Builders of production cells need a six-axis industrial robot arm, on its own stand, to load machine tools and presses. They buy it complete through an equipment supplier and connect it to a control cabinet they already have. It picks from low pallets and serves machines all round it, so no sector may be dead. A fence usually runs close behind. Some builders will bolt the arm to their own machine frame, so it must come off its stand.

It works two shifts in coolant mist and metal dust. It must be zeroed and serviced on site with hand tools and a hoist. We build 400 a year, for the middle of the market. We are a robot maker with a machine shop and an assembly hall; this volume does not pay for large permanent dies, and assembly is by hand.

| Need | Target or limit |
|---|---|
| Payload | 30 kg, its centre 120 mm beyond the tool face and 150 mm off the last axis |
| Reach to the wrist centre | 2233 mm |
| Low pick | tool face pointing down, 200 mm above the floor, 1.5 m from the first axis |
| Turning | full circle, with mechanical end stops |
| Speed | first three axes at least 110°/s, last three at least 220°/s |
| Repeatability | 0.1 mm |
| Overhaul | not before 12 000 h |
| Mass with stand | at most 1000 kg |
| Stand with sockets | within a 1150 mm circle |
| Turning base behind the first axis, arm excluded | within 750 mm radius |
| Sealing | IP54 |
| Tool face | ISO 9409-1-100-6-M8 |
| Floor | M20 anchors |
| Cabinet leads | one motor cable (rectangular connector, size 24 B), one data cable (M23, 17 pins), one M8 earth |

The designer's answer:

**What the stretched arm weighs on the shoulder**

The payload's centre lies √(290² + 150²) = 326 mm from the wrist centre, if the tool face stands 170 mm in front of it. This sets the wrist: 30 × 9.81 × 0.326 = 96 N m, and about 105 N m with the wrist's own front end (estimate).

The shoulder is the hard joint. I put it 550 mm in front of the first axis and 240 mm above the arm's mounting face. The link arm is 850 mm long. The wrist centre lies 820 mm along the forearm and 145 mm across, which is 833 mm from the elbow. Reach is 550 + 850 + 833 = 2233 mm. Stretched level, the payload asks 30 × 9.81 × 2.01 = 592 N m at the shoulder. The links add about 2030 N m by estimate (150 kg at 0.43 m, 110 kg at 0.82 m, 35 kg at 1.5 m).

**Where shoulder and motors go**

| Choice | Alternative | Why it loses |
|---|---|---|
| Shoulder 550 mm forward | Shoulder over the first axis | The arm must be 2233 mm long instead of 1683. Even with links no heavier the moment rises to about 3450 N m, above the reducer's 3100 |
| Elbow motor at the elbow | Motor at the shoulder with a parallel rod | The elbow turns 278°; a parallelogram locks before 180° |
| Wrist motors behind the elbow | Motors in the wrist | 19.4 kg moved to the wrist centre would add about 159 N m at the elbow; behind it they help to balance the forearm |
| Flat cables rolling round the first axis | The 28 mm hose looped in the same ring | It would bend at about 65 mm, 2.3 times its diameter |

The price of the rear motors is three concentric shafts, six mitre gears and four belts. Turning axis 4 or 5 also disturbs the axes after it, and the controller must correct that.

**Six drives from two sizes of motor**

Motor torque is taken at standstill, × ratio × 0.85, or × 0.7 in the wrist.

| Axis | Ratio | Weight to hold, N m | Motor gives, N m | Reducer rated, N m | Speed at 3000 rpm |
|---|---|---|---|---|---|
| 1 | 129 | none | 2961 | 3100 | 140°/s |
| 2 | 141 | about 2600 | 3236 | 3100 | 128°/s |
| 3 | 129 | about 530 | 2961 | 3100 | 140°/s |
| 4 | 80 × 42/50 = 67.2 | 105 | 179 | 153 | 268°/s |
| 5 | 80 × 22/24 = 73.3 | 105 | 195 | 153 | 245°/s |
| 6 | 50 × 27/24 = 56.3 | 44 | 150 | 99 | 320°/s |

Axis 3 is generously sized. One motor and one reducer frame for all three main joints is worth more to assembly and spares than a lighter elbow. The main reducers are cycloidal, with their own main bearings; each case takes 24 M12 screws and each output 18 M10 and 6 M14. The wrist uses strain wave units for their low backlash. The axis 4 unit is hollow, and its crossed rollers take 850 N m of tilt; the payload's weight gives at most 30 × 9.81 × 0.67 = 197 N m. The main bearings' permitted tilt is not stated yet; axis 1 needs it checked against the stand's 12 kN m.

**Iron near the column, aluminium beyond the elbow**

Column, base frame and link arm are ductile iron, which is more than twice as stiff as aluminium at the same size. The link arm is a hollow box with 8 mm walls, about 208 × 159 mm at its slim end. If the shoulder's whole 6600 N m peak acted there, bending would be about 20 MPa, so stiffness decides. Beyond the elbow every kilogram loads two joints, and the castings are A356.

The stand is a 710 × 6 mm tube between a 45 mm foot and a 23 mm top plate. A tilting moment of 12 kN m (estimate) gives 12 × 10⁶ / (π × 352² × 6) = 5 MPa. Six M20 bolts on a 780 mm circle and two pins hold the arm, so it lifts off for a builder's own frame; the cable box on the stand must then move with it, and that frame must close the arm's underside as the stand does.

**More than one turn, and still a stop**

A fixed lug cannot allow ±185°. A dog under the column therefore pushes a loose ring whose finger swings 18.5° each way before it meets a buffer; the stop comes at ±186°. Each buffer crushes 40 mm at 70 kN and absorbs 2.8 kJ. The stretched robot carries about 2.6 kJ at full speed (estimate). If its motor still pushes with the 6000 N m peak, that adds 6000 × 0.04 / 0.246 = 976 J, together about 3.6 kJ. Before release the buffers must therefore crush at about 90 kN instead of 70, and ring, dog and lugs be checked for that force.

In the same ring-shaped room the harness becomes two flat cables, 8.5 mm thick and standing on edge. They bend at 76 and 67 mm, 9 and 8 times their thickness, between the hub and a sheet guide that turns with the column.

Without a seal, the ring cover round this room would leave a gap of 3 mm or more under the column, and IP54 must keep out even a 1 mm wire. A rubber seal is therefore pushed onto the cover's top edge. Its lip rubs on a greased face machined under the column, 13 mm above that edge; free, it stands 15 mm high, so it can follow 15 − 13 = 2 mm of error. Pressed with 50 N per metre, it drags with about 50 × 2.15 × 0.5 × 0.342 = 18 N m (estimate), under 1% of what the motor gives.

The room's drains and its cable slot lead into the stand, so the stand is closed too: its welds run all round, and its foot is bedded on the floor in grout or sealant. Sealant also closes the ring cover's lower edge and its two seams, which are 1.2 mm wide.

**Leads and oil**

The motor and data cables plug into a box on the stand. A second box turns behind the column and holds the terminals and the board that reads all six resolvers, so no resolver lead crosses axis 1. A conduit passes through the link arm to the forearm. Each main motor closes its reducer's oil room with a shaft seal. The wrist has four closed oil rooms, each with two plugs.

**Pieces and how they are made**

Sand patterns suit 400 sets. Most cast faces lean 1.2° or more, and most machined faces carry about 3 mm of stock.

| Pieces | Material | Process |
|---|---|---|
| Base frame, column, link arm | ductile iron | cored sand casting, milled; column bores honed |
| Arm housing, fork, head, wrist cover, both boxes | A356 | sand casting, milled; the elbow drive's bores honed |
| Stand | S235 | cut and rolled, welded, top faced afterwards |
| Ring cover, loop guide, lids | DC01 | laser-cut; curved ones rolled |
| Box carrier, conduit bracket | S235 | laser-cut, bent |
| Drive shafts | C45 | drawn tube or bright bar, ground, splined |
| Short wrist shafts, tool flange | 42CrMo4 | turned |
| Bearing cartridges, trunnion | 7075 | turned |
| Pulleys | 7075 or C45 | turned, teeth milled |
| Loose stop ring | wear steel 450 HB | laser-cut |
| Wrist motor caps | PC-ABS | moulded; the one small mould that three caps a robot justify |

Motors, reducers, mitre gears, bearings, belts, seals, buffers and connectors are bought.

**Building and servicing it**

The column gets its first reducer, motor and cable guide, then the base frame from below, and goes onto the stand as one unit. The shoulder drive and link arm follow. The wrist is built on a bench and plugs into the forearm: its splined tubes find their hubs one after the other, and eight M6 screws driven from the front hold it. It comes off the same way. Two belts are tensioned by shifting their motors, two by eccentric rollers. Sprung gauges that drop into notches zero all six axes. The ring cover comes off in two halves, each with its half of the seal, once the sealant is cut.

**Check against the brief**

| Target | Verdict |
|---|---|
| 30 kg payload | Met for holding torque: about 2600 N m on axis 2, against 3100 for its reducer. In motion to be tested: the axis 2 drive is rated 2630 N m, a margin smaller than the error of the estimate; the mean torque of a work cycle must be worked out first, and the motor enlarged if it falls short |
| Reach | Met, 2233 mm |
| Low pick | Met, with axis 2 at about −15° and axis 3 at 106° |
| Full circle with stops | Circle met, ±185°; stops open until the buffers absorb more |
| Speeds | Met for short moves; the slowest axes are rated at 126°/s and 245°/s, against 110 and 220 |
| Repeatability | To be tested |
| 12 000 h | To be tested; wrist units about 14 500 h by estimate, the life of main reducers, belts and flat cables must still be worked out |
| Mass | Met by estimate, 890 kg of 1000 |
| Stand circle | Met, about 1026 mm of 1150 over the sockets |
| Rear radius | Met, 648 mm of 750 at the box carrier's corners |
| IP54 | To be tested. At axis 1 the seal's lip bridges the 13 mm under the column with 2 mm to spare, and the room's other openings are closed; the test must cover this room, motors, boxes and joints |
| Tool face, M20 anchors, cabinet leads | Met: six M8 on a 100 mm circle; six 24 mm holes; 24 B, M23 and M8 on the stand's box |
| Zeroing and service on site | Gauges for all six axes are drawn; lifting out each drive by hoist is to be tried |
| Middle of the market | Not shown; the cost must be worked out |

Trade-offs, some still open:
- At full speed the axis 2 motor sustains only 15.5 × 141 × 0.85 = 1858 N m, so full load at full stretch cannot be run fast without pauses. Whether the buyer's cycle allows them has still to be asked.
- With the elbow folded, the wrist can meet the stand; the controller must prevent it. That the buyer's cabinet can do so is not confirmed yet.
- A crash buffer on axis 1 must be renewed after a hit.
- The seal on axis 1 costs some drag, and its lip wears. How long it lasts is to be tested; it may have to be renewed before the overhaul; then a harder-wearing lip is needed.
- Axis 6 peaks at 280 N m against its reducer's 281; its torque limit must be lowered by the drive's own error.
- Less than 5 mm of wall parts the fork's oil from its throat; each casting must pass a leak test, or the wall be thickened.

design.py (build123d, millimetres) builds the pieces and their assembly, and ends with product, the parts list, where each made piece names the folder of its shop programs. Its other words: bodies: what moves as one, the first standing still; joins: how the copies of a body hold; joints: a tree, each at 0 in the pose drawn; flexible: thin and springy; stops: copies that meet at the end of a range; couples: gears, screws, belts and cables; followers: pushed along until they touch; cables: drawn only; order: each copy with the way it comes from, and how far; show: about six seconds of the product at work; stands: false if it is held, hung or bolted down; mounted: what a wall, door or bench holds; pushed: stays until it is moved on; yearly: how many are made in a year; spec: the ratings, loads, sizes and flows of such a product; drives: what moves each axis; tools: tool points with their payload; unit: two parts of one bought reducer or screw. Part 1 of 6:

FILE: design.py
"""Six-axis industrial robot, 30 kg payload and 2233 mm reach: shelf build on a pedestal."""

import math
from bisect import bisect
from functools import cache
from itertools import accumulate

from build123d import *


# ---------------------------------------------------------------- axes
PEDESTAL_H = 735
A2_X, A2_Z = 550, 240  # shoulder, from the first axis and the mounting face
LINK_L, FOREARM_Z, FOREARM_L, HAND_L = 850, 145, 820, 170
A1_POSE, A2_POSE, A3_POSE = 72, -68, 120

# ---------------------------------------------------------------- foundry and threads
DRAFT, STOCK = 1.2, 3  # cast faces lean from their partings by the draft
LEAN = math.tan(math.radians(DRAFT))
PITCH = {3: 0.5, 4: 0.7, 5: 0.8, 6: 1, 8: 1.25, 10: 1.5, 12: 1.75, 14: 2, 16: 2, 20: 2.5, 50: 1.5}
TAP_DRILL = {3: 2.5, 4: 3.3, 5: 4.2, 6: 5, 8: 6.8, 10: 8.5, 12: 10.2, 14: 12, 16: 14, 20: 17.5}
CLEAR = {3: 3.4, 4: 4.5, 5: 5.5, 6: 6.6, 8: 9, 10: 11, 12: 13.5, 14: 15.5, 16: 17.5, 20: 22}
COUNTERBORE = {5: 10, 6: 11, 8: 15, 10: 18, 14: 24}
SPOT_D = 20  # spot faces under plugs, gauges and earth lugs
# Screws that clamp less than their diameter keep their preload on ribbed conical lock washers, which are drawn pressed flat: by thread, the washer's diameter, bore and thickness
LOCK_WASHER = {4: (7, 4.3, 0.5), 5: (9, 5.3, 0.6), 6: (10, 6.4, 0.7), 8: (13, 8.4, 0.8)}
LEAD = 0.8  # lead-in chamfer of seats
PRESS, SEAT, SOFT_PRESS = 0.06, 0.01, 0.6  # interference: of a press fit, of the k5 and N7 seats for bearings and keyed hubs, and of rubber in its hole


def polar(r, angle):
    return r * math.cos(math.radians(angle)), r * math.sin(math.radians(angle))


def circle_of(d, count, start=0):
    return [polar(d / 2, start + 360 * k / count) for k in range(count)]


def corners(x, y):
    return [(x, y), (-x, y), (-x, -y), (x, -y)]


# ---------------------------------------------------------------- main reducers: z = 0 is the case's seat, +z the output
CASE_D, CASE_T, CASE_BODY_D, CASE_SPIGOT, CASE_L = 336, 22, 286, 25, 66
OUTPUT_D, OUTPUT_Z, OUTPUT_PILOT = 256, 72, 4
CASE_HOLES, CASE_THREAD = circle_of(310, 24, 7.5), 26
OUTPUT_SMALL = [polar(110, 120 * group + 12 * k) for group in range(3) for k in (-2.5, -1.5, -0.5, 0.5, 1.5, 2.5)]
OUTPUT_LARGE = [polar(86, 120 * group + side * 10) for group in range(3) for side in (-1, 1)]
OUTPUT_RING_R, OUTPUT_RING, OUTPUT_GROOVE = 54, 3, (4, 2.3)  # the O-ring winds round the cranks' pockets, inside all the screws
OIL_ROOM_D, OIL_ROOM = 232, 40  # behind the case
EYE_R, EYE_FLOOR, EYE_SINK = 123, 35, 8  # the recess in which an output's screws sit
MAIN_RATIO = {"A1": 129, "A2": 141, "A3": 129}

# ---------------------------------------------------------------- motors: z = 0 is the flange's face, the shaft points to -z
MAIN_SIDE, MAIN_L, MAIN_SPIGOT, MAIN_FLANGE, MAIN_SHAFT = 190, 275, 180, 14, (32, 58)  # spigots
MAIN_HOLES, MOTOR_THREAD = circle_of(215, 4, 45), 19
# Main motors and reducer cases sit h5 in H6 bores, which are honed in one holding: each pinion stays within 0.03 of its reducer's axis
MAIN_SPIGOT_L, MOTOR_PLAY, CASE_PLAY, OUTPUT_PLAY = 7, 0.025, 0.03, 0.15
SMALL_SIDE, SMALL_L, SMALL_SPIGOT, SMALL_FLANGE, SMALL_SHAFT = 108, 150, 95, 10, (19, 40)
SMALL_HOLES = circle_of(115, 4, 45)
CAP_SIDE, CAP_Z, CAP_WALL, CAP_SCREWS = 120, (2, 164), 2.5, [(0, -30), (0, 30)]  # the wrist motors' caps
OIL_PLUGS = [(0, -108), (0, 108)]  # beside each main motor
MOTOR_RING, MOTOR_RING_STEP = 2, (185.4, 1.5)  # the O-ring's cord round a main motor's spigot, and its room
MOTOR_GAP, MOTOR_GAP_A3 = 76, 170  # from a reducer's seat to its motor's face

# ---------------------------------------------------------------- stop buffers and zeroing gauges
BUFFER = (36, 24)
# At each axis a gauge's sprung pin drops into a notch on the next link, with the link arm upright, the forearm level and the other axes at zero
GAUGE_M, GAUGE_THREAD, GAUGE_L, LONG_GAUGE_L = 10, 12, 24, 120
NOTCH_PIN, NOTCH_HOLE, NOTCH_HEAD, GAUGE_GAP = (6, 5), (7.5, 0.5), (10, 2), 4  # the gap is from the face that carries the notch to the gauge's tip

# ---------------------------------------------------------------- pedestal
FOOT_T, FOOT_R, FOOT_LOBE_R, FOOT_LOBE_W, FOOT_BORE, FOOT_EDGE = 45, 378, 440, 200, 650, 10
ANCHOR_R, ANCHOR_SINK, FOOT_PIN_D = 402, (50, 8), 12
ANCHORS = [polar(ANCHOR_R, 120 * lobe + side * 7.5) for lobe in range(3) for side in (-1, 1)]
FOOT_PINS = circle_of(2 * ANCHOR_R, 3)  # between each pair of anchors, for a locating pin in the floor plate
TUBE_D, TUBE_T = 710, 6
TOP_D, TOP_T, TOP_BORE = 930, 23, 500
TOP_STOCK, TOP_FACED_D = 2, 624  # the plate is faced after welding, from this diameter outward
TUBE_H = PEDESTAL_H - FOOT_T - TOP_T

# ---------------------------------------------------------------- base frame and its ring
BASE_T, BASE_R, BASE_LOBE_R, BASE_LOBE_W, BASE_RELIEF_R = 24, 372, 428, 150, 318
BASE_BOLTS, BASE_FLOOR = circle_of(780, 6), (5, 33)  # the floor carries the whole tilting moment
RING_D, RING_T, RING_TOP, COLLAR_TOP = 676, 2, 137, 48
COLLAR_D = RING_D - 2 * RING_T - 0.4  # the ring slips over it
RING_SCREWS, RING_SCREW_Z, RING_HALF = [-87, -30, 30, 87], 37, 89.9  # for service its two halves are sprung open over the column's disc and lifted off
A1_SEAT = 146
HUB_TOP = A1_SEAT - OUTPUT_Z + OUTPUT_PILOT
WELL_D, WELL_Z, DRAIN_AT, DRAIN_Z, DRAIN = 84, 55, (157, 300), 61, (14, 1.5, 12)  # the A1 oil's lowest room, and its drain plug's place (6 clear over the collar), thread, pitch and length
# The harness is single cores in a hose; but where it takes up the turning of A1 they run in two flat cables for continuous flexing, which stand on edge, one inside the other.
# Spring-steel strips in them press the loop against the hub and against a guide that turns with the column, so it rolls, and only its lower edge slides, on a liner
LOOP_D, FLAT_CABLE, LINER_T, LINER_R, LINER_SCREW = 28, (8.5, 30), 2, (162, 320), polar(246, 180)
LOOPS = [(163.5, 315.5, 17), (172.5, 306.5, 21)]  # each cable's inner and outer run, and its bend's direction with A1 at zero; they bend at 9 and 8 times their thickness
LOOP_FLOOR = BASE_FLOOR[1] + LINER_T
LINER_WASHER = (18, 6.4, 0, 1.6)
LOOP_SLOT, LOOP_SLOT_AT, LOOP_CLIP_AT, LOOP_CLIP_TAB = (40, 114), (192, 189), (177, 160), 27
GUIDE_R, GUIDE_T, GUIDE_Z, GUIDE_ARC, GUIDE_BRACKETS = 320, 2, (39, 136), (-60, 138), (-50, 40, 130)
GUIDE_SEAT_Z, GUIDE_BRACKET, GUIDE_BRACKET_HOLE, GUIDE_CLIP_Z = 147, (30, 16, 4), 20, 54
BASE_EARTHS, DISC_EARTH = [polar(200, angle) for angle in (225, 245)], (300, 155, 145)  # the second lug and the disc's take an earth lead that is tied along the outer flat cable
# A1 turns more than once round, so the column's dog carries a trailing ring along, until the ring's finger meets a buffer in the rear sector
TRAILER_Z, TRAILER_T, TRAILER_SPIGOT, TRAILER_R, FINGER_R = 74, 25, 290, 178, 275
A1_STOP, FINGER_HALF, DOG_HALF, DOG_R, DOG_Z = 186, 5, 7.5, (180, 214, 243), 76
TRAILER_SWING = A1_STOP - 180 + DOG_HALF + FINGER_HALF
# Three screws hang on sleeves under the column, clear of its dog; their heads stand just over the ring's rim and keep it on its spigot
KEEPERS, KEEPER_GAP, KEEPER_SLEEVE = circle_of(354, 3, 60), 1, (14, 8.4)
KEEPER_L = A1_SEAT - TRAILER_Z - TRAILER_T - KEEPER_GAP - 8  # the sleeve ends at the head of its M8
# A buffer crushes 40 at 70 kN. These 2.8 kJ stop the stretched robot from full speed with its payload (2.1 kJ) and the motor's rotor (0.5 kJ); it is then renewed.
CRASH_BUFFER, A1_BUFFER_R = (44, 58), 246
A1_LUG_R, A1_LUG_T, A1_LUG_TOP, A1_CURB_TOP = (219, 277), 36, 114, 56
A1_GAUGE_AT, A1_GAUGE_Z = polar(262, 140), 161

# ---------------------------------------------------------------- rotating column
DISC_R, DISC_Z = 347, (140, 169)
SEAL_FACE = (700, 664, 150)  # under the disc's rim, for the lip of the base ring's seal: outside and inside diameter, height; left bare and greased
CUP_R, COLUMN_WALL, CUP_MOUTH_R = 245, 11, 196
COLUMN_TOP = [(-262, 268), (-140, 340), (0, 398), (150, 433), (300, 445), (440, 432), (560, 380)]
COLUMN_NECK = [(208, -130), (335, -46), (A2_X, -46), (A2_X, 112)]
A2_SEAT, BARREL_R, BARREL_END, BARREL_ROOM_R = -50, 173, 130, 138
FORK_PADS, FORK_PAD, FORK_PAD_Y, FORK_PAD_PITCH = [(-60, 290), (60, 290)], (52, 100), 262, 56
COLUMN_RIBS = [200, 300]
A2_STOP_AT, A2_STOP_R = -112, 196  # the stop block's direction and distance from the shoulder
STOP_POCKET, STOP_SUNK, STOP_SCREWS, STOP_THREAD = (44, 108), 10, [(0, -41), (0, 41)], 28  # the block's foot is let into the column
A2_GAUGE_R, A2_LUG_Y = 190, -84
CARRIER_Z, CARRIER_W, CARRIER_T, CARRIER_X = 164, 200, 6, -264
CARRIER_HOLES = [(x, y) for x in (-282, -318) for y in (-72, 72)]
DISC_WAY, DISC_WAY_D, A2_WAY_AT, A2_WAY_D = (-304, 0), 64, (300, 300), 70  # the harness's and the A2 leads' ways
BRACKET_HOLES, COLUMN_EARTH, SMALL_THREAD, DEEP_THREAD = [(111, -22), (111, -42)], (-106, 38), 13, 16  # M8, beside the A1 motor
CUP_DRAIN, CUP_DRAIN_D, CUP_DRAIN_L = (368, -50), 9, 30  # the open cup drains through the neck's floor, outside the base ring

# ---------------------------------------------------------------- link arm: x from shoulder to elbow
A3_SEAT = -85
SHOULDER_R, ELBOW_R, WAIST, LINK_PARTING, LINK_WALL = 152, 144, ((190, 123), (640, 102)), -205, 8
SHOULDER_Y, ELBOW_Y = A2_SEAT - OUTPUT_Z, A3_SEAT - OUTPUT_Z
LINK_OUTER = [(-170, -240), (-60, -288), (80, -322), (260, -340), (450, -343), (620, -334), (750, -315), (880, -284), (1010, -245)]
LINK_INNER = [(150, SHOULDER_Y + OUTPUT_PILOT), (300, -156), (470, -180), (600, -176), (705, ELBOW_Y + OUTPUT_PILOT)]
LINK_WAY_Y, LINK_WAY_D = -258, 72
A2_LUGS, A3_LUG, A3_LUG_Y = (-15, 91), 180, -116
SHOULDER_RIB_R, SHOULDER_RIB = 164, (-150, -75)  # the rib along the shoulder's rim: from, to
LINK_EARTH = (85, 0)  # in the shoulder's eye, behind the conduit

# ---------------------------------------------------------------- arm housing: x along the forearm, from the elbow
ARM_REAR, ARM_NOSE, NOSE_D, ARM_WALL = -230, 415, 180, 10
BELT_SPAN = {"A4": 139.7, "A5": 140}  # from the forearm's axis to each of the two side motors
MOTOR_SHIFT = 1.5  # these two shift so far each way in their flanges' slots, to set their belts' tension
BELT_MOTOR_BORE = SMALL_SPIGOT + 2 * MOTOR_SHIFT + 1
# x, bottom, top, half width, fullness
ARM_ROWS = [(-238, -62, 212, 80, 7), (-190, -74, 228, 81, 6), (-130, -104, 232, 81, 5.5), (-60, -138, 231, 81, 5), (10, -152, 230, 81, 5), (100, -126, 230, 81, 4.6),
            (200, -44, 231, 82, 4), (280, 30, 232, 85, 3), (330, 55, 233, 87, 2.3), (375, 57, 233, 88, 2), (423, 57, 233, 88, 2)]
# x, bottom, top, width to the left, fullness
BULGE_ROWS = [(-238, 78, 209, 210, 8), (-195, 78, 214, 210, 8), (-150, 80, 216, 200, 7), (-105, 100, 216, 150, 5), (-55, 116, 212, 100, 4), (10, 126, 204, 62, 3)]
ARM_PADS, ARM_PAD_TOP = [-180, 185], 243
BELT_PLUG_AT, BELT_PLUG_D = (-172, 140), 44
GLAND_AT, GLAND_D = (246, 88), 50
PORT_WALL, BARB, ARM_EARTH = 12, 0.5, (38, 106)  # the wall behind which plug and fittings snap, and the earth screw beside the A3 motor
LUG_AT, A3_GAUGE_R = (20, -184), 184  # thread for the transport lock, and the gauge beside it
LUG_HOLES = [(LUG_AT[0] + x, LUG_AT[1] + z) for x, z in circle_of(28, 2, -25)]  # M4, for the lock's cover plate
A3_STOPS, A3_STOP_R, A3_STOP_Y, A3_STOP_TOP = [(-2, 12), (40, 27)], 196, -122, -142  # each from its buffer's face to its back
STOP_PAD_ANGLES, STOP_PAD_R, STOP_PAD_Y = (-18, 6, 33, 56), 236, (-75, -57)  # a pad inside the wall ties both stop bosses to the reducer's ring

# ---------------------------------------------------------------- wrist: x along the forearm, from the wrist centre
ROOT_X = ARM_NOSE - FOREARM_L
FORK_REAR, FORK_D = -322, 150
CHEEK_NEAR, COVER_Y, COVER_OUT, CHEEK_FAR, CHEEK_OUT = -74, -104, -128, 90, 118
NOSE_R, COVER_REAR = 66, -307
# x, right, left, half height, fullness
FORK_ROWS = [(-328, -75, 75, 75, 2), (-300, -75, 76, 75, 2), (-255, -80, 86, 72.5, 2.4), (-200, -82, 99, 71, 3.2), (-140, -82, 110, 70, 4.5), (-70, -82, 114, 68, 6), (4, -82, 114, 65, 6)]
THROAT, A5_RANGE = 84, 119  # the throat's faces lie along the head at the ends of its swing
COVER_SCREWS = [(x, side * z) for x, z in ((-296, 32), (-232, 53), (-165, 55), (-98, 56), (-30, 57), (25, 52)) for side in (-1, 1)] + [(58, 0)]
COVER_CAP_X, COVER_CAP_D, COVER_WAY_D = -65, 40, 32  # the cap over the A5 gauge
HEAD_R, HEAD_SIDE, A5_SEAT, A6_SEAT = 71, -68, 50, 110
# strain wave units of A5 and A6: z = 0 is the case's seat, +z the output
UNIT_D, UNIT_T, UNIT_SPIGOT, UNIT_OUT_D, UNIT_OUT_Z, UNIT_PILOT = 140, 16, (100, 20), 92, 40, (30, 8)
UNIT_HOLES, UNIT_OUT_HOLES = circle_of(125, 16, 11.25), circle_of(78, 12, 15)
UNIT_BORE, UNIT_LIP_Z, UNIT_CAP_Z = 24, 16, 31.5  # the output's H7 centre bore, the lip in it, and the cap that shuts it
# the hollow unit of A4, whose case is the front of the wrist's root: z = 0 is its rear face
HOLLOW_D, HOLLOW_L, HOLLOW_OUT_D, HOLLOW_SCREW_Z, HOLLOW_SEAL, HOLLOW_RING = 174, 52, 134, 30, (146, 8), (125, 2.5)
HOLLOW_OUT_HOLES = circle_of(108, 12, 15)
UNIT_RATIO = {"A4": 80, "A5": 80, "A6": 50}  # A4 and A5 carry the payload's weight on a long lever and take the stronger toothing
# The wrist is held by screws that are driven from the front, over and under the fork, and comes off with its shafts.
ROOT_L, ROOT_RIM, ROOT_PILOT, ROOT_R, ROOT_SCREW_Z = 30, 3, (126, 5), 81, 45
ROOT_SCREWS = [polar(ROOT_R, middle + step * 11) for middle in (90, 270) for step in (-1.5, -0.5, 0.5, 1.5)]
HOLLOW_HOLES, ROOT_DOWEL = [polar(ROOT_R, middle + step * 45) for middle in (0, 180) for step in (-1, 0, 1)], polar(ROOT_R, 157.5)
# The wrist has four closed rooms for gear oil (CLP 150), each with two plugs: fork and head are filled to three quarters, the rooms of the A4 and A6 reducers to two thirds.
FORK_PLUGS, FORK_PLUG_Z, HEAD_PLUGS, HEAD_PLUG_Z = [(-268, -30), (-205, -30)], 65, [(0, 26), (0, 0)], -56
A6_PLUGS, A6_PLUG_Z, ROOT_PLUGS, ROOT_PLUG_Z, OIL_WAY_R, OIL_WAY_D = [(82, -13), (82, 13)], -66, (60, 300), 13, (35, 54), 8
OIL_WAYS = [polar(r, angle) for angle in ROOT_PLUGS for r in OIL_WAY_R]  # through the root's face and the A4 reducer's case
# mitre gears and their cartridges, measured from the cones' apex
MITRE_MODULE, MITRE_TEETH, MITRE_FACE, MITRE_FRONT, MITRE_BACK = 2, 22, 9, 17, 36
CARTRIDGE_D, CARTRIDGE_HOLES = 50, circle_of(61, 4, 45)
SOLID_CARTRIDGE, HOLLOW_CARTRIDGE = (70, 36, 8), (75, 32, 18)  # flange diameter, nose length, flange length
CROSS_X = {"A5": -240, "A6": -165}
TRUNNION_BEARING, TRUNNION_KEEPERS = (75, 95, 10), [polar(52.5, side * 140) for side in (-1, 1)]
TRUNNION_LIP, TRUNNION_BOSS_D = 5, 110  # behind the bearing: cast on the cheek and faced from the back
# shafts, keys and HTD 5M belts
A4_TUBE, A5_TUBE, SHAFT_D = (30, 3), (20, 3), 12
# by shaft: a key's width and height, its seat's and its keyway's depth (DIN 6885-1); the tubes' 3 mm walls take only the low key of DIN 6885-3
TUBE_KEY, KEY_L = (5, 3, 1.9, 1.2), 12
SLIP = 0.03  # the play of a slip fit
# The drive shafts plug into their hubs in the arm by hobbed involute splines, which are greased with molybdenum paste.
SPLINE_MODULE, SPLINE_ANGLE, SPLINE_PLAY, SPLINE_LEAD, SPLINE_NECK = 0.5, 25, 0.06, 1.2, 8
END_M, END_THREAD, END_WASHER, SPACER = 4, 10, (15, 1.2), (16, 8)  # the screws and washers in the shafts' ends, and the spacers behind their hubs
KEY = {12: (4, 4, 2.5, 1.8), 19: (6, 6, 3.5, 2.8), 32: (10, 8, 5, 3.3), 20: TUBE_KEY, 30: TUBE_KEY}
BELT_PITCH, BELT_W, BELT_T, TEETH_W, RIM_T = 5, 12, 1.8, 14, 1.5
TEETH = {"A4 motor": 50, "A4 tube": 42, "A5 motor": 30, "A5 tube": 30, "cross": 24, "A5 input": 22, "A6 hollow": 27, "roller": 20}
REAR_BELT = {"A5": 10, "A4": 30}  # where the teeth begin, from the motors' face
WRIST_BELT = {"A6": 88, "A5": 104}  # and from the forearm's middle
# A toothed roller on an eccentric hub presses each wrist belt outward from inside; it is drawn at the middle of its throw, which takes up 1.5 each way.
ROLLERS, ROLLER_THROW, ROLLER_THREAD, ROLLER_POST = {"A6": (-110, 18.5), "A5": (-198.5, 22)}, 4, 15, (12, 30)
# tool flange, ISO 9409-1-100-6-M8
FLANGE_D, FLANGE_RECESS, FLANGE_HOLES, FLANGE_PIN, FLANGE_SKIRT = 125, (63, 8), circle_of(100, 6, 30), (50, 0), 14
FLANGE_WAIST = (116, 2, 14)  # diameter, from, to

# ---------------------------------------------------------------- boxes and conduits
BOX_TURN = -15  # the box stands a little to the left of the column's rear
BOX_FRONT, BOX_DEEP, BOX_W, BOX_H, BOX_FLOOR, BOX_WALL = -428, 143, 260, 308, 36, 6
CONDUIT_D = 44  # drawn without its corrugation
BUNDLE_D, UPPER_BUNDLE_D, BRANCH_D = 32, 28, 26  # the leads inside the two conduits, and those of the three wrist motors
HOSE_END = (150, 54, 400)  # of the upper conduit, inside the column's cup
GASKET_T, GASKET_SQUEEZED = 1, 0.8  # under the wrist cover
FOAM_T, LID_GAP, LID_SPACER_D = 4, 2.9, 8  # each lid lies on closed-cell foam, which follows its bow, and is screwed down on four spacers
JUNCTION_Z, JUNCTION, JUNCTION_WALL, LID_T = 470, (280, 250, 110), 6, 4
BOARD, BOARD_AT, POST_Z = (180, 110, 1.6), (-42, 20), 22  # it stands upright in the column's box, so that no resolver lead passes A1

# ================================================================ features that many pieces share
def facing(origin, normal, x=(1, 0, 0)):
    """A plane whose normal points out of the metal."""
    return Plane(origin, x, normal)


def right_side(y, x=0, z=0):
    """The plane at y that looks to the robot's right; its own x and y are the piece's x and z."""
    return facing((x, y, z), (0, -1, 0))


def left_side(y, x=0, z=0):
    return facing((x, y, z), (0, 1, 0))


def turned(profile, plane=Plane.XY):
    """A solid of revolution about the plane's normal, from (diameter, height) corners."""
    outline = Wire.make_polygon([(d / 2, 0, z) for d, z in profile])
    return Solid.revolve(Face(outline), 360, Axis.Z).moved(plane.location)


def rod(d, z0, z1, plane=Plane.XY, end_d=None):
    return turned([(0, z0), (d, z0), (end_d or d, z1), (0, z1)], plane)


def placed(solid, plane, points):
    return [solid.moved(plane.location * Pos(*p)) for p in points]


def point_of(d):
    """The height of a 140 degree drill's point."""
    return d / 2 * math.tan(math.radians(20))


def tap_hole_depth(m, depth):
    return depth + 3 * PITCH[m]


def cut(tools):
    add(tools, mode=Mode.SUBTRACT, clean=False)


def holes(plane, points, d, depth, above=1):
    """Plain holes or flat-bottomed sinks."""
    cut(placed(rod(d, -depth, above), plane, points))


def tapped(plane, points, m, depth, above=1):
    """Blind threads, each with its tapping hole."""
    d, deep = TAP_DRILL[m], tap_hole_depth(m, depth)
    cut(placed(turned([(0, above), (m, above), (m, -depth), (d, -depth), (d, -deep), (0, -deep - point_of(d))]), plane, points))


def reamed(plane, points, d, depth, spare=2):
    """Blind H7 pin holes, drilled a little deeper."""
    cut(placed(turned([(0, 1), (d, 1), (d, -depth), (d - 0.3, -depth), (d - 0.3, -depth - spare), (0, -depth - spare - point_of(d - 0.3))]), plane, points))


def gauge_hole(plane, wall):
    """A gauge's thread, and the tapping hole in which its tube runs on."""
    holes(plane, [(0, 0)], TAP_DRILL[GAUGE_M], wall)
    holes(plane, [(0, 0)], GAUGE_M, GAUGE_THREAD + 3)


def earth_boss(plane):
    """As cast, with its stock."""
    return rod(SPOT_D + 2, -4, 2, plane, SPOT_D)


def notch_hole(plane):
    reamed(plane, [(0, 0)], NOTCH_PIN[0], *NOTCH_HOLE)


def counterbored(plane, points, m, depth, above):
    """Screw holes; the heads bear on the plane."""
    cut(placed(turned([(0, above), (COUNTERBORE[m], above), (COUNTERBORE[m], 0), (CLEAR[m], 0), (CLEAR[m], -depth), (0, -depth)]), plane, points))


def seat(plane, d, depth, points=((0, 0),)):
    """An H7 bore with its lead-in."""
    cut(placed(turned([(0, 0.5), (d + 2 * LEAD + 1, 0.5), (d, -LEAD), (d, -depth), (0, -depth)]), plane, points))


def faced(plane, d, above=8, points=((0, 0),)):
    """Takes the machining stock off a round face."""
    cut(placed(rod(d, 0, above), plane, points))


def drafted(outline, plane, depth, draft=DRAFT):
    """A sketch drawn out along the plane's normal (against it, if depth is negative), narrowing by the draft."""
    flat = outline.faces()[0].moved(plane.location)
    flat = flat if flat.normal_at().dot(plane.z_dir) * depth > 0 else -flat
    return Solid.extrude_taper(flat, plane.z_dir * depth, draft)


def prism(outline, plane, z0, z1):
    return Solid.extrude(outline.faces()[0].moved(plane.offset(z0).location), plane.z_dir * (z1 - z0))


def flat(points, radius=0):
    """A polygon, its corners rounded."""
    with BuildSketch() as sketch:
        Polygon(*points, align=None)
        if radius:
            fillet(sketch.vertices(), radius)
    return sketch.sketch


def oblong(w, h, radius, at=(0, 0)):
    with BuildSketch() as sketch:
        with Locations(at):
            RectangleRounded(w, h, radius)
    return sketch.sketch


def sector(r, half):
    """A wedge about +x, its tip at the origin."""
    return flat([(0, 0), polar(r, -half), polar(r, half)])


def roof(x0, x1, plane, reach=400):
    """The slab between x0 and x1 of the plane, both faces leaning in from it by the draft."""
    lean = LEAN * reach
    outline = flat([(x0, 0), (x0 + lean, -reach), (x1 - lean, -reach), (x1, 0), (x1 - lean, reach), (x0 + lean, reach)])
    return prism(outline, Plane(plane.origin, plane.x_dir, -plane.y_dir), -900, 900)


# ================================================================ lofted bodies
def section(x, y0, y1, z0, z1, n):
    """The outline across x: y0 to y1 wide on the parting (z = 0), z0 to z1 high. n: 2 an ellipse, 6 nearly square."""
    y, half, edges = (y0 + y1) / 2, (y1 - y0) / 2, []
    for high in (z1, z0):
        lean = LEAN * abs(high)
        turns = [k * math.pi / 400 for k in range(401)]
        rise = [abs(math.sin(t)) ** (2 / n) if 0 < k < 400 else 0 for k, t in enumerate(turns)]
        fine = [Vector(x, y + (half - lean * r) * math.copysign(abs(math.cos(t)) ** (2 / n), math.cos(t)), high * r) for t, r in zip(turns, rise)]
        run = [0, *accumulate((b - a).length for a, b in zip(fine, fine[1:]))]
        spots = [(bisect(run, s := run[-1] * k / 20) - 1, s) for k in range(1, 20)]
        points = [fine[0], *(fine[i] + (fine[i + 1] - fine[i]) * ((s - run[i]) / (run[i + 1] - run[i])) for i, s in spots), fine[-1]]
        ways = [Vector(0, -1.5 * lean, way * high).normalized() * (run[-1] / 20) for way in (1, -1)]
        edges.append(Edge.make_spline(points, ways, parameters=list(range(21)), scale=False))
    return Wire(edges)


def even(rows, count=22):
    """Rows at even steps, on curves that pass through the given ones and never overshoot them."""
    steps = [b[0] - a[0] for a, b in zip(rows, rows[1:])]
    rates = [[(v - u) / h for u, v in zip(a, b)] for a, b, h in zip(rows, rows[1:], steps)]
    slopes = [rates[0], *([2 * p * q / (p + q) if p * q > 0 else 0 for p, q in zip(a, b)] for a, b in zip(rates, rates[1:])), rates[-1]]
    for i in range(count):
        s, k = i * sum(steps) / (count - 1), 0
        while k < len(steps) - 1 and s > steps[k]:
            s, k = s - steps[k], k + 1
        t, h = s / steps[k], steps[k]
        yield [(1 + 2 * t) * (1 - t) ** 2 * a + t * (1 - t) ** 2 * h * p + t * t * (3 - 2 * t) * b + t * t * (t - 1) * h * q for a, b, p, q in zip(rows[k], rows[k + 1], slopes[k], slopes[k + 1])]


def lofted(rows, plane, wall=0):
    """A smooth solid along the plane's x through rows (x, y0, y1, z0, z1, n); with a wall, the room inside it."""
    rows = list(even(rows))
    near = [(rows[max(k - 1, 0)], rows[min(k + 1, len(rows) - 1)]) for k in range(len(rows))]
    inset = lambda r, a, b, i: r[i] + wall * math.hypot(1, (b[i] - a[i]) / (b[0] - a[0])) * (1 if i % 2 else -1)
    return Solid.make_loft([section(r[0], *(inset(r, a, b, i) for i in range(1, 5)), r[5]).moved(plane.location) for r, (a, b) in zip(rows, near)])


# ================================================================ base frame
def lobed(r, lobe_r, lobe_w, count, blend):
    """A round flange with flat-ended lobes, the first on +x."""
    with BuildSketch() as sketch:
        Circle(r)
        with PolarLocations(0, count):
            Polygon((0, -lobe_w / 2), (r - 60, -lobe_w / 2 - blend), (lobe_r, -lobe_w / 2), (lobe_r, lobe_w / 2), (r - 60, lobe_w / 2 + blend), (0, lobe_w / 2), align=None)
        fillet(sketch.vertices(), 30)
    return sketch.sketch


BASE_HUB = facing((0, 0, HUB_TOP), (0, 0, 1))
BASE_SCREW_SEAT = facing((0, 0, A1_SEAT - OUTPUT_Z - EYE_FLOOR + EYE_SINK), (0, 0, -1))
BASE_DRAINS = circle_of(600, 4, 45)
DOWELS_AT, SWORD_SHANK = 30, 8
BASE_DOWELS = circle_of(710, 2, DOWELS_AT)
RING_HOLES = [facing((*polar(RING_D / 2, a), RING_SCREW_Z), (*polar(1, a), 0), (0, 0, 1)) for a in RING_SCREWS]
RING_SEATS = [Plane(Rot(0, 0, turn) * plane.location) for turn in (0, 180) for plane in RING_HOLES]
BASE_INSIDE, BASE_UNDERSIDES = Plane.XY.offset(BASE_FLOOR[1]), [facing((*at, BASE_FLOOR[0] - 2), (0, 0, -1)) for at in BASE_EARTHS]
DRAIN_SEAT = facing((*polar(*DRAIN_AT), DRAIN_Z), (*polar(1, DRAIN_AT[1]), 0), (0, 0, 1))
DRAIN_L = DRAIN_AT[0] - WELL_D / 2 + 2
LOOP_CLIP_SCREW = polar(LOOP_CLIP_AT[0] + LOOP_CLIP_TAB, LOOP_CLIP_AT[1])
A1_NOTCH = Plane((*A1_GAUGE_AT, A1_GAUGE_Z - GAUGE_L - GAUGE_GAP))
# each lug's x runs out along the finger's flank, as it lies when it meets the buffer
A1_LUGS = {side: facing(BASE_INSIDE.origin, (0, 0, 1), (*polar(1, 180 + side * (TRAILER_SWING + FINGER_HALF)), 0)) for side in (-1, 1)}
A1_BUFFER_HIGH = TRAILER_Z + TRAILER_T / 2 - BASE_FLOOR[1]
A1_BUFFER_SEATS = [facing(lug.from_local_coords((A1_BUFFER_R, side * CRASH_BUFFER[1], A1_BUFFER_HIGH)), lug.z_dir * LEAN - lug.y_dir * side, lug.x_dir) for side, lug in A1_LUGS.items()]
A1_LUG_FRONT = CRASH_BUFFER[1] - A1_BUFFER_HIGH * LEAN


def lug_plan(side, front, extra=0):
    """A stop lug from above, or the curb that braces it under its buffer."""
    deep = A1_LUG_FRONT + A1_LUG_T + extra - front
    with BuildSketch() as plan:
        Circle(A1_LUG_R[1] + extra)
        Circle(A1_LUG_R[0] - extra, mode=Mode.SUBTRACT)
        with Locations((A1_BUFFER_R, side * (front + deep / 2))):
            Rectangle(200, deep, mode=Mode.INTERSECT)
        fillet(plan.vertices(), 3 + extra)
    return plan.sketch


def loop_slot():
    return oblong(*LOOP_SLOT, 19, (LOOP_SLOT_AT[0], 0)).rotate(Axis.Z, LOOP_SLOT_AT[1])


@cache
def base_casting():
    under, floor = BASE_FLOOR
    ledge = TRAILER_Z + 2
    with BuildPart() as casting:
        add([drafted(lobed(BASE_R, BASE_LOBE_R, BASE_LOBE_W - 40, 6, 75), Plane.XY.offset(under), z - under, 2) for z in (-STOCK, BASE_T + STOCK)])
        add(rod(RING_D + 2, BASE_T, COLLAR_TOP, end_d=RING_D))
        cut(turned([(0, floor), (RING_D - 34, floor), (RING_D - 26, floor + 4), (RING_D - 24, COLLAR_TOP + 1), (0, COLLAR_TOP + 1)]))
        add(turned([(0, 0), (322, 0), (322, floor), (316, floor + 3), (312, ledge), (TRAILER_SPIGOT + 7, ledge), (TRAILER_SPIGOT + 6, HUB_TOP + STOCK), (0, HUB_TOP + STOCK)]))  # hub
        for side, lug in A1_LUGS.items():
            add([drafted(lug_plan(side, A1_LUG_FRONT), lug, A1_LUG_TOP - floor), drafted(lug_plan(side, 14, 1), lug, A1_CURB_TOP - floor)])
        add(rod(22, A1_LUG_TOP - A1_NOTCH.origin.Z - 1, 0, A1_NOTCH, 20))  # the notch's pillar
        cut(turned([(0, -9), (2 * BASE_RELIEF_R + 24, -9), (2 * BASE_RELIEF_R, under), (0, under)]))  # only the rim bears
        add([earth_boss(plane) for plane in BASE_UNDERSIDES])
        cut(rod(WELL_D, WELL_Z, HUB_TOP + 9, end_d=WELL_D + 8))
        cut(drafted(loop_slot(), BASE_INSIDE.offset(2), under - floor - 4, 3))
    return casting.part


def base_room():
    """The cored recess under the hub, with its print."""
    under = A1_SEAT - OUTPUT_Z - EYE_FLOOR
    return turned([(0, -40), (2 * EYE_R, -40), (2 * EYE_R + 6, BASE_FLOOR[0]), (2 * EYE_R, under - 3), (2 * EYE_R - 6, under), (0, under)])


def make_base_frame():
    with BuildPart() as frame:
        add(base_casting())
        cut(base_room())
        faced(facing((0, 0, 0), (0, 0, -1)), 900)
        cut(turned([(COLLAR_D, BASE_T), (900, BASE_T), (900, 60), (COLLAR_D, 60)]))
        faced(BASE_HUB, 300)
        cut(turned([(TRAILER_SPIGOT, TRAILER_Z), (330, TRAILER_Z), (330, HUB_TOP + 1), (TRAILER_SPIGOT, HUB_TOP + 1)]))
        seat(BASE_HUB, OUTPUT_D, OUTPUT_PILOT)
        counterbored(BASE_SCREW_SEAT, OUTPUT_SMALL, 10, 40, 12)
        counterbored(BASE_SCREW_SEAT, OUTPUT_LARGE, 14, 40, 12)
        top = Plane.XY.offset(BASE_T)
        holes(top, BASE_BOLTS, CLEAR[20], 30)
        holes(top, BASE_DOWELS, 12, 30)
        holes(BASE_INSIDE, BASE_DRAINS, 9, 30)
        for plane in RING_SEATS:
            holes(plane, [(0, 0)], 5, 18)
        m, pitch, length = DRAIN
        holes(DRAIN_SEAT, [(0, 0)], m - pitch, DRAIN_L, 3)
        holes(DRAIN_SEAT, [(0, 0)], m, length + 3, 3)
        for plane in A1_BUFFER_SEATS:
            tapped(plane, [(0, 0)], 8, 12)
        notch_hole(A1_NOTCH)
        tapped(BASE_INSIDE, [LOOP_CLIP_SCREW, LINER_SCREW], 6, 14)
        for plane in BASE_UNDERSIDES:
            faced(plane, SPOT_D + 4)
            tapped(plane, [(0, 0)], 8, SMALL_THREAD)
    return frame.part


def make_loop_liner():
    with BuildPart() as liner:
        with BuildSketch():
            Circle(LINER_R[1])
            Circle(LINER_R[0], mode=Mode.SUBTRACT)
            add([loop_slot(), *(lug_plan(side, 11, 4).rotate(Axis.Z, 180 + side * (TRAILER_SWING + FINGER_HALF)) for side in A1_LUGS)], mode=Mode.SUBTRACT)
            with Locations(LOOP_CLIP_SCREW, LINER_SCREW):
                Circle(CLEAR[6] / 2, mode=Mode.SUBTRACT)
            with Locations(*BASE_DRAINS):
                Circle(5, mode=Mode.SUBTRACT)
        extrude(amount=LINER_T)
    return liner.part


# the guide's screws, as direction and height: one to each bracket, and one for the clip on the hose's end
GUIDE_HOLES = [*((angle, GUIDE_SEAT_Z - GUIDE_BRACKET_HOLE) for angle in GUIDE_BRACKETS), (GUIDE_BRACKETS[-1], GUIDE_CLIP_Z + LOOP_CLIP_TAB)]
GUIDE_INSIDE = math.sqrt(GUIDE_R ** 2 - (GUIDE_BRACKET[1] / 2) ** 2)  # where a flat bracket or clip lies in its curve


def outward(r, angle, z):
    return facing((*polar(r, angle), z), (*polar(1, angle), 0), (0, 0, 1))


def make_loop_guide():
    """It begins on +x."""
    start, end = GUIDE_ARC
    with BuildPart() as guide:
        with BuildSketch(Plane.XZ):
            with Locations((GUIDE_R, GUIDE_Z[0])):
                Rectangle(GUIDE_T, GUIDE_Z[1] - GUIDE_Z[0], align=Align.MIN)
        revolve(axis=Axis.Z, revolution_arc=end - start)
        for angle, z in GUIDE_HOLES:
            holes(outward(GUIDE_R + GUIDE_T, angle - start, z), [(0, 0)], CLEAR[6], 5)
    return guide.part


def make_trailing_ring():
    """Its finger points along +x; the flanks that dog and buffers meet are radial."""
    with BuildPart() as ring:
        with BuildSketch() as outline:
            Circle(TRAILER_R)
            add(sector(FINGER_R, FINGER_HALF))
            fillet(outline.vertices().filter_by(lambda v: v.X > 0), 4)
            Circle(TRAILER_SPIGOT / 2 + 0.5, mode=Mode.SUBTRACT)
        extrude(amount=TRAILER_T)
    return ring.part


# ================================================================ rotating column
A1_CASE = facing((0, 0, A1_SEAT), (0, 0, -1))
A1_MOTOR = facing((0, 0, A1_SEAT + MOTOR_GAP), (0, 0, 1))
A2_CASE = right_side(A2_SEAT, A2_X, A2_Z)
A2_MOTOR = left_side(A2_SEAT + MOTOR_GAP, A2_X, A2_Z)
A2_STOP_FACE = Plane(A2_CASE.location * Rot(0, 0, A2_STOP_AT) * Pos(A2_STOP_R, 0, 0))
A2_STOP_LUG, A2_STOP_FACED = oblong(84, 140, 18, (-6, 0)), oblong(70, 150, 10, (5, 0))
A1_GAUGE = Plane((*A1_GAUGE_AT, A1_GAUGE_Z))
A2_GAUGE_AT = polar(A2_GAUGE_R, A2_LUGS[0] + 90)
A2_GAUGE, A2_EAR_Y = left_side(A2_LUG_Y + GAUGE_GAP + LONG_GAUGE_L, A2_X + A2_GAUGE_AT[0], A2_Z + A2_GAUGE_AT[1]), -44
CARRIER_SEAT = facing((0, 0, CARRIER_Z), (0, 0, 1), (*polar(1, BOX_TURN), 0))
CARRIER_PAD = oblong(120, CARRIER_W + 12, 12, (CARRIER_X - 58, 0))
PAD_HOLES = [(x, z + side * FORK_PAD_PITCH / 2) for x, z in FORK_PADS for side in (-1, 1)]
CLAMP_BOSS, CLAMP_Y = (112, 200), -272
GUIDE_SEAT, GUIDE_FACED_D = facing((0, 0, GUIDE_SEAT_Z), (0, 0, -1)), 46

GUIDE_THREADS = [polar(GUIDE_INSIDE - GUIDE_BRACKET_HOLE, -angle) for angle in GUIDE_BRACKETS]
DISC_EARTH_SEAT = facing((*polar(*DISC_EARTH[:2]), DISC_EARTH[2]), (0, 0, -1), (*polar(1, DISC_EARTH[1] - 90), 0))
DISC_EARTH_WALL = CARRIER_Z - DISC_EARTH[2]  # the lug's thread runs through, between the carrier's screws and the harness's way; the carrier covers it


def column_plan(inset):
    r, (crease, knee, near, far) = CUP_R - inset, COLUMN_NECK
    far = (far[0], far[1] - inset)
    touch = math.degrees(math.atan2(far[1], far[0]) + math.acos(r / math.hypot(*far)))
    with BuildSketch() as plan:
        with BuildLine():
            bend = polar(r, math.degrees(math.atan2(crease[1], crease[0])))
            ThreePointArc(polar(r, touch), (-r, 0), bend)
            Polyline(bend, (knee[0] - inset / 3, knee[1] + inset), (near[0], near[1] + inset), far, polar(r, touch))
        make_face()
        fillet(plan.vertices().filter_by(lambda v: v.Y < 0 and 0 < v.X < 400), 40)
    return plan.sketch


def column_shell(inset, bottom, radius):
    """Cup and neck: the plan under the sloping top, in two halves that lean in from the parting."""
    halves = []
    for side in (1, -1):
        tops = []
        for y in (0, 270 * side):
            drop, floor = inset + abs(y) * LEAN, bottom + (0 if inset else abs(y) * LEAN)
            top = [Vector(x, y, z - drop) for x, z in COLUMN_TOP]
            tops.append(Wire([Edge.make_spline(top), *Wire.make_polygon([top[-1], (top[-1].X, y, floor), (top[0].X, y, floor), top[0]], close=False).edges()]))
        half = (Solid.make_loft(tops, ruled=True) & prism(column_plan(inset), Plane.XY, 100, 500)).solid()
        crown = max(half.faces().filter_by(lambda f: f.normal_at().Z > 0.5), key=lambda f: f.area)
        rim = [e for e in crown.edges() if abs(e.center().Y) > 1 and e.center().X < A2_X - 1]
        halves.append(half.fillet(radius, rim))
    return halves[0].fuse(halves[1])


def dog():
    """Hangs under the disc and meets the trailing ring's finger."""
    (inner, outer, root), top = DOG_R, DISC_Z[0] + 12
    side = flat([(inner, DOG_Z), (outer, DOG_Z), (outer, A1_LUG_TOP + 3), (root, DISC_Z[0]), (root, top), (inner, top)], 3)
    return (drafted(side, right_side(0), 40) + drafted(side, right_side(0), -40)) & prism(sector(2 * outer, DOG_HALF), Plane.XY, 0, top)


@cache
def column_casting():
    with BuildPart() as barrel:
        add(turned([(0, -A2_SEAT + STOCK), (2 * BARREL_R - 3, -A2_SEAT + STOCK), (2 * BARREL_R, 0), (2 * BARREL_R - 22, -BARREL_END), (0, -BARREL_END)], right_side(0, A2_X, A2_Z)))
        fillet(barrel.edges().filter_by(GeomType.CIRCLE).sort_by(Axis.Y)[-1], 12)
    with BuildPart() as disc:
        Cylinder(DISC_R, 400)
        add(roof(*DISC_Z, Plane((0, 0, 0), (0, 0, 1), (0, 1, 0))), mode=Mode.INTERSECT)
    with BuildPart() as casting:
        add([column_shell(0, 155, 18), barrel.part, disc.part])
        for side in (1, -1):  # pads for the fork pockets
            add([drafted(oblong(FORK_PAD[0] + 4, FORK_PAD[1] + 4, 12, at), right_side(-side * 200), side * (FORK_PAD_Y - 200), 2) for at in FORK_PADS])
        for z in COLUMN_RIBS:
            add(drafted(oblong(110, 18, 8, (253, z)), right_side(-40), 86, 2))
        add(drafted(oblong(36, 44, 10, CLAMP_BOSS), right_side(-190), -CLAMP_Y - 190, 2))
        add([drafted(A2_STOP_LUG, A2_STOP_FACE.offset(A2_SEAT), depth, 2) for depth in (-A2_SEAT + STOCK, -8)])
        ear = oblong(60, 26, 12, (A2_GAUGE_R - 17, 0)).rotate(Axis.Z, A2_LUGS[0] + 90)
        add([drafted(ear, right_side(0, A2_X, A2_Z), -y, 2) for y in (A2_EAR_Y, A2_GAUGE.origin.Y)])
        add(dog())
        cut(turned([(0, STOCK), (2 * BARREL_ROOM_R - 12, STOCK), (2 * BARREL_ROOM_R - 4, 7), (2 * BARREL_ROOM_R + 4, 200), (0, 200)], A2_MOTOR))
    return casting.part


def reducer_room(gap):
    """What is cored behind a main reducer's seat, as a profile along the seat's normal; the seats keep their stock."""
    body = CASE_BODY_D - 2 * STOCK
    return [(body + 2, STOCK + 1), (body, -CASE_SPIGOT + STOCK), (OIL_ROOM_D + 2, -CASE_SPIGOT + STOCK), (OIL_ROOM_D, -OIL_ROOM + 3), (OIL_ROOM_D - 6, -OIL_ROOM), (92, -OIL_ROOM), (90, -gap - STOCK - 1)]


@cache
def column_room():
    # The cup, its motor stool and the rooms for both reducers
    with BuildPart() as room:
        add(column_shell(COLUMN_WALL, DISC_Z[1] + 2, 8))
        add(rod(2 * CUP_MOUTH_R, 260, 470))
        cut(rod(2 * BARREL_R - 12, -200, 200, A2_CASE))
        cut(turned([(0, -80), (340, -80), (334, -39), (262, -20), (256, STOCK), (0, STOCK)], A1_MOTOR))  # the A1 motor's stool
        for plane in (A1_CASE, A2_CASE):
            profile = reducer_room(MOTOR_GAP)
            add(turned([(0, 9), (profile[0][0], 9), *profile, (0, profile[-1][1])], plane))
        add(rod(A2_WAY_D, 100, 240, left_side(0, *A2_WAY_AT)))
    return room.part


def machine_main_seat(case, motor, motor_d, gap=MOTOR_GAP):
    """The seats and threads for a main reducer, its motor with its O-ring, and its oil plugs."""
    faced(case, CASE_D + 14)
    seat(case, CASE_BODY_D, CASE_SPIGOT + 1)
    tapped(case, CASE_HOLES, 12, CASE_THREAD)
    faced(motor, motor_d, STOCK + 1)
    holes(motor, [(0, 0)], MAIN_SPIGOT, MAIN_SPIGOT_L + 1)
    holes(motor, [(0, 0)], *MOTOR_RING_STEP)
    tapped(motor, MAIN_HOLES, 12, MOTOR_THREAD)
    holes(motor, OIL_PLUGS, TAP_DRILL[12], gap - OIL_ROOM + 4)
    holes(motor, OIL_PLUGS, 12, 14)


def make_column():
    with BuildPart() as column:
        add(column_casting())
        cut(column_room())
        machine_main_seat(A1_CASE, A1_MOTOR, 262)
        machine_main_seat(A2_CASE, A2_MOTOR, 250)
        tapped(A1_MOTOR, BRACKET_HOLES, 8, DEEP_THREAD)
        tapped(A1_MOTOR, [COLUMN_EARTH], 8, SMALL_THREAD)
        faced(A1_CASE, SPOT_D + 4, points=KEEPERS)
        tapped(A1_CASE, KEEPERS, 8, DEEP_THREAD)
        holes(A1_CASE, [CUP_DRAIN], CUP_DRAIN_D, CUP_DRAIN_L)
        cut([prism(A2_STOP_FACED, A2_STOP_FACE, 0, 8), prism(oblong(*STOP_POCKET, 10.5), A2_STOP_FACE, -STOP_SUNK, 1)])
        tapped(A2_STOP_FACE.offset(-STOP_SUNK), STOP_SCREWS, 16, STOP_THREAD)
        faced(A1_GAUGE, SPOT_D)
        gauge_hole(A1_GAUGE, GAUGE_L)
        gauge_hole(A2_GAUGE, A2_GAUGE.origin.Y - A2_EAR_Y + 1)
        for plane, flip in ((right_side(-FORK_PAD_Y), 1), (left_side(FORK_PAD_Y), -1)):
            tapped(plane, [(x, flip * z) for x, z in PAD_HOLES], 16, 14)
        tapped(right_side(CLAMP_Y), [CLAMP_BOSS], 8, 16)
        cut(prism(CARRIER_PAD, CARRIER_SEAT, 0, 10))
        holes(CARRIER_SEAT, CARRIER_HOLES, 8, 30)
        holes(CARRIER_SEAT, [DISC_WAY], DISC_WAY_D, 30)
        faced(GUIDE_SEAT, GUIDE_FACED_D, points=GUIDE_THREADS)
        tapped(GUIDE_SEAT, GUIDE_THREADS, 6, 10)
        cut(ring_of(*SEAL_FACE[:2], DISC_Z[0] - 2, SEAL_FACE[2]))
        faced(DISC_EARTH_SEAT, GUIDE_FACED_D)
        holes(DISC_EARTH_SEAT, [(0, 0)], 8, DISC_EARTH_WALL + 1)
    return column.part


# ================================================================ link arm
SHOULDER_HUB, ELBOW_HUB = left_side(SHOULDER_Y + OUTPUT_PILOT), left_side(ELBOW_Y + OUTPUT_PILOT, LINK_L)
SHOULDER_SCREW_SEAT = facing((0, SHOULDER_Y - EYE_FLOOR + EYE_SINK, 0), (0, -1, 0), (-1, 0, 0))
ELBOW_SCREW_SEAT = facing((LINK_L, ELBOW_Y - EYE_FLOOR + EYE_SINK, 0), (0, -1, 0))
LINK_PADS = [(225, 72, 38, 18, -345), (650, 70, 44, 6, -337)]  # x, width, height, corner, y
LINK_PAD_HOLES = [(0, -16), (0, 16)]
LINK_NOTCHES = [left_side(A2_LUG_Y, *polar(A2_GAUGE_R, A2_LUGS[0])), left_side(A3_LUG_Y, LINK_L - A3_GAUGE_R)]
LINK_EARTH_SEAT = right_side(SHOULDER_Y - EYE_FLOOR - 2, *LINK_EARTH)


def link_outline(inset=0):
    """The side view: two eyes, and tapering flanks that flare into them."""
    (x0, h0), (x1, h1) = WAIST
    half = lambda x: h0 - inset + (h1 - h0) * (x - x0) / (x1 - x0)
    with BuildSketch() as outline:
        Polygon((0, -half(0)), (LINK_L, -half(LINK_L)), (LINK_L, half(LINK_L)), (0, half(0)), align=None)
        Circle(SHOULDER_R - inset)
        with Locations((LINK_L, 0)):
            Circle(ELBOW_R - inset)
        fillet(outline.vertices().filter_by(lambda v: 0 < v.X < LINK_L and abs(v.Y) > 1), 300 + inset)
    return outline.sketch


def link_slab(inset, outer):
    """The top view of the link arm, beyond the parting on one side."""
    if outer:
        line = [Vector(x, y + inset) for x, y in LINK_OUTER]
        edges = [Edge.make_spline(line)]
    else:
        arch = [Vector(x, y - inset) for x, y in LINK_INNER]
        line = [Vector(LINK_OUTER[0][0], arch[0].Y), Vector(LINK_OUTER[-1][0], arch[-1].Y)]
        edges = [Edge.make_line(line[0], arch[0]), Edge.make_spline(arch, [Vector(1, 0), Vector(1, 0)]), Edge.make_line(arch[-1], line[1])]
    back = LINK_PARTING + (5 if outer else -5)
    edges += Wire.make_polygon([line[-1], (line[-1].X, back), (line[0].X, back), line[0]], close=False).edges()
    return prism(Face(Wire(edges)), Plane.XY, -200, 200)


def link_body(inset=0):
    halves = []
    for outer, depth, draft, radius in ((True, 150, 3, 16), (False, -100, 1.5, 10)):
        half = (drafted(link_outline(inset), right_side(LINK_PARTING), depth, draft) & link_slab(inset, outer)).solid()
        caps = half.faces().filter_by(lambda f: f.normal_at().Y * (-1 if outer else 1) > 0.6)
        rim = [e for f in caps for e in f.edges() if sum(e.is_same(o) for g in caps for o in g.edges()) == 1]
        halves.append(half.fillet(max(radius - inset, 5), rim))
    return halves[0].fuse(halves[1])


def stop_lug(x, angle, r, y, root):
    return drafted(oblong(44, 82, 8, (r, 0)).rotate(Axis.Z, angle), right_side(root, x), root - y, 2)


@cache
def link_casting():
    with BuildPart() as casting:
        add(link_body())
        for x, w, h, corner, y in LINK_PADS:
            add(drafted(oblong(h + 4, w + 4, corner + 2, (x, 0)), right_side(-320), -320 - y, 5))
        for angle in A2_LUGS:
            lug = oblong(80, 36, 8, (A2_STOP_R - 26, 0)).rotate(Axis.Z, angle)
            add([drafted(lug, right_side(LINK_PARTING), depth, 1.5) for depth in (LINK_PARTING - A2_LUG_Y, 6)])
        first, last = SHOULDER_RIB
        rib = Face(Wire.make_circle(SHOULDER_RIB_R)) & flat([polar(EYE_R, first), polar(300, first), polar(300, last), polar(EYE_R, last)]).face()
        add([drafted(rib, right_side(LINK_PARTING), depth, 1.5) for depth in (-55, 6)])
        add(stop_lug(LINK_L, A3_LUG, A3_STOP_R, A3_LUG_Y, -180))
        cut([rod(CASE_D + 10, 0, 50, hub, CASE_D + 14) for hub in (SHOULDER_HUB, ELBOW_HUB)])
    return casting.part


def link_eye(x, y):
    """The recess over an output's screws, with its slightly deeper centre."""
    return turned([(0, -3), (116, -3), (120, 0), (2 * EYE_R - 6, 0), (2 * EYE_R, 3), (2 * EYE_R + 6, 200), (0, 200)], right_side(y - EYE_FLOOR, x))


@cache
def link_room():
    # The hollow between the eyes
    with BuildPart() as room:
        add(link_body(LINK_WALL))
        add(prism(flat([(0, -200), (LINK_L, -200), (LINK_L, 200), (0, 200)]), right_side(0), 0, 400), mode=Mode.INTERSECT)
        cut([rod(2 * (EYE_R + 32), 0, 400, right_side(0, x)) for x in (0, LINK_L)])
        add([link_eye(0, SHOULDER_Y), link_eye(LINK_L, ELBOW_Y)])
        cut(earth_boss(LINK_EARTH_SEAT))
        add(rod(LINK_WAY_D, 60, LINK_L - 60, facing((0, LINK_WAY_Y, 0), (1, 0, 0), (0, 1, 0))))
    return room.part


def make_link_arm():
    with BuildPart() as link:
        add(link_casting())
        cut(link_room())
        for hub, screws in ((SHOULDER_HUB, SHOULDER_SCREW_SEAT), (ELBOW_HUB, ELBOW_SCREW_SEAT)):
            seat(hub, OUTPUT_D, OUTPUT_PILOT)
            counterbored(screws, OUTPUT_SMALL, 10, 30, 12)
            counterbored(screws, OUTPUT_LARGE, 14, 30, 12)
        x, _, _, _, y = LINK_PADS[0]
        holes(right_side(y, x), LINK_PAD_HOLES, 8, 24)
        for plane in LINK_NOTCHES:
            notch_hole(plane)
        faced(LINK_EARTH_SEAT, SPOT_D + 4)
        tapped(LINK_EARTH_SEAT, [(0, 0)], 8, SMALL_THREAD)
    return link.part


# ================================================================ arm housing
SIDEWAYS = right_side(0)
A3_CASE = right_side(A3_SEAT)
A3_MOTOR = facing((0, A3_SEAT + MOTOR_GAP_A3, 0), (0, 1, 0), (0, 0, 1))
ARM_BACK = facing((ARM_REAR, 0, FOREARM_Z), (-1, 0, 0), (0, 1, 0))  # its x is the arm's y, its y points down
ARM_FRONT = facing((ARM_NOSE, 0, FOREARM_Z), (1, 0, 0), (0, 1, 0))
WRIST_MOTORS = {"A4": (0, BELT_SPAN["A4"]), "A5": (BELT_SPAN["A5"], 0), "A6": (0, 0)}
WRIST_MOTOR_HOLES = [(x + u, y + v) for x, y in WRIST_MOTORS.values() for u, v in SMALL_HOLES]
BULKHEAD_T, ROOT_THREAD, WRIST_MOTOR_THREAD = 26, 18, 18
A3_GAUGE = left_side(A3_LUG_Y + GAUGE_GAP + LONG_GAUGE_L, 0, -A3_GAUGE_R)
PLATE_D, PLATE_DEPTH, PLATE_T = 92, 86, 32  # the seat of the sleeve that carries both rear pulleys
ARM_PORTS = [(right_side(A3_SEAT, *BELT_PLUG_AT), BELT_PLUG_D), (right_side(A3_SEAT, *GLAND_AT), GLAND_D), (left_side(-A3_SEAT, *GLAND_AT), GLAND_D), (left_side(BULGE_ROWS[0][3], *BELT_PLUG_AT), BELT_PLUG_D)]
PAD_THREADS = [(x, y) for x in ARM_PADS for y in (-36, 36)]


def arm_rows():
    return [(x, z0, z1, -w, w, n) for x, z0, z1, w, n in ARM_ROWS], [(x, z0, z1, -w, 40, n) for x, z0, z1, w, n in BULGE_ROWS]


def a3_buffer_seat(front, back):
    """The drafted face of a stop boss, where its buffer stands."""
    x, z = polar(A3_STOP_R, front)
    u, w = polar(1, front + math.copysign(90, front - back))
    inward = (-40 - A3_STOP_Y) * LEAN
    return facing((x - u * inward, A3_STOP_Y, z - w * inward), (u, -LEAN, w), (x, 0, z))


A3_BUFFER_SEATS = [a3_buffer_seat(*span) for span in A3_STOPS]
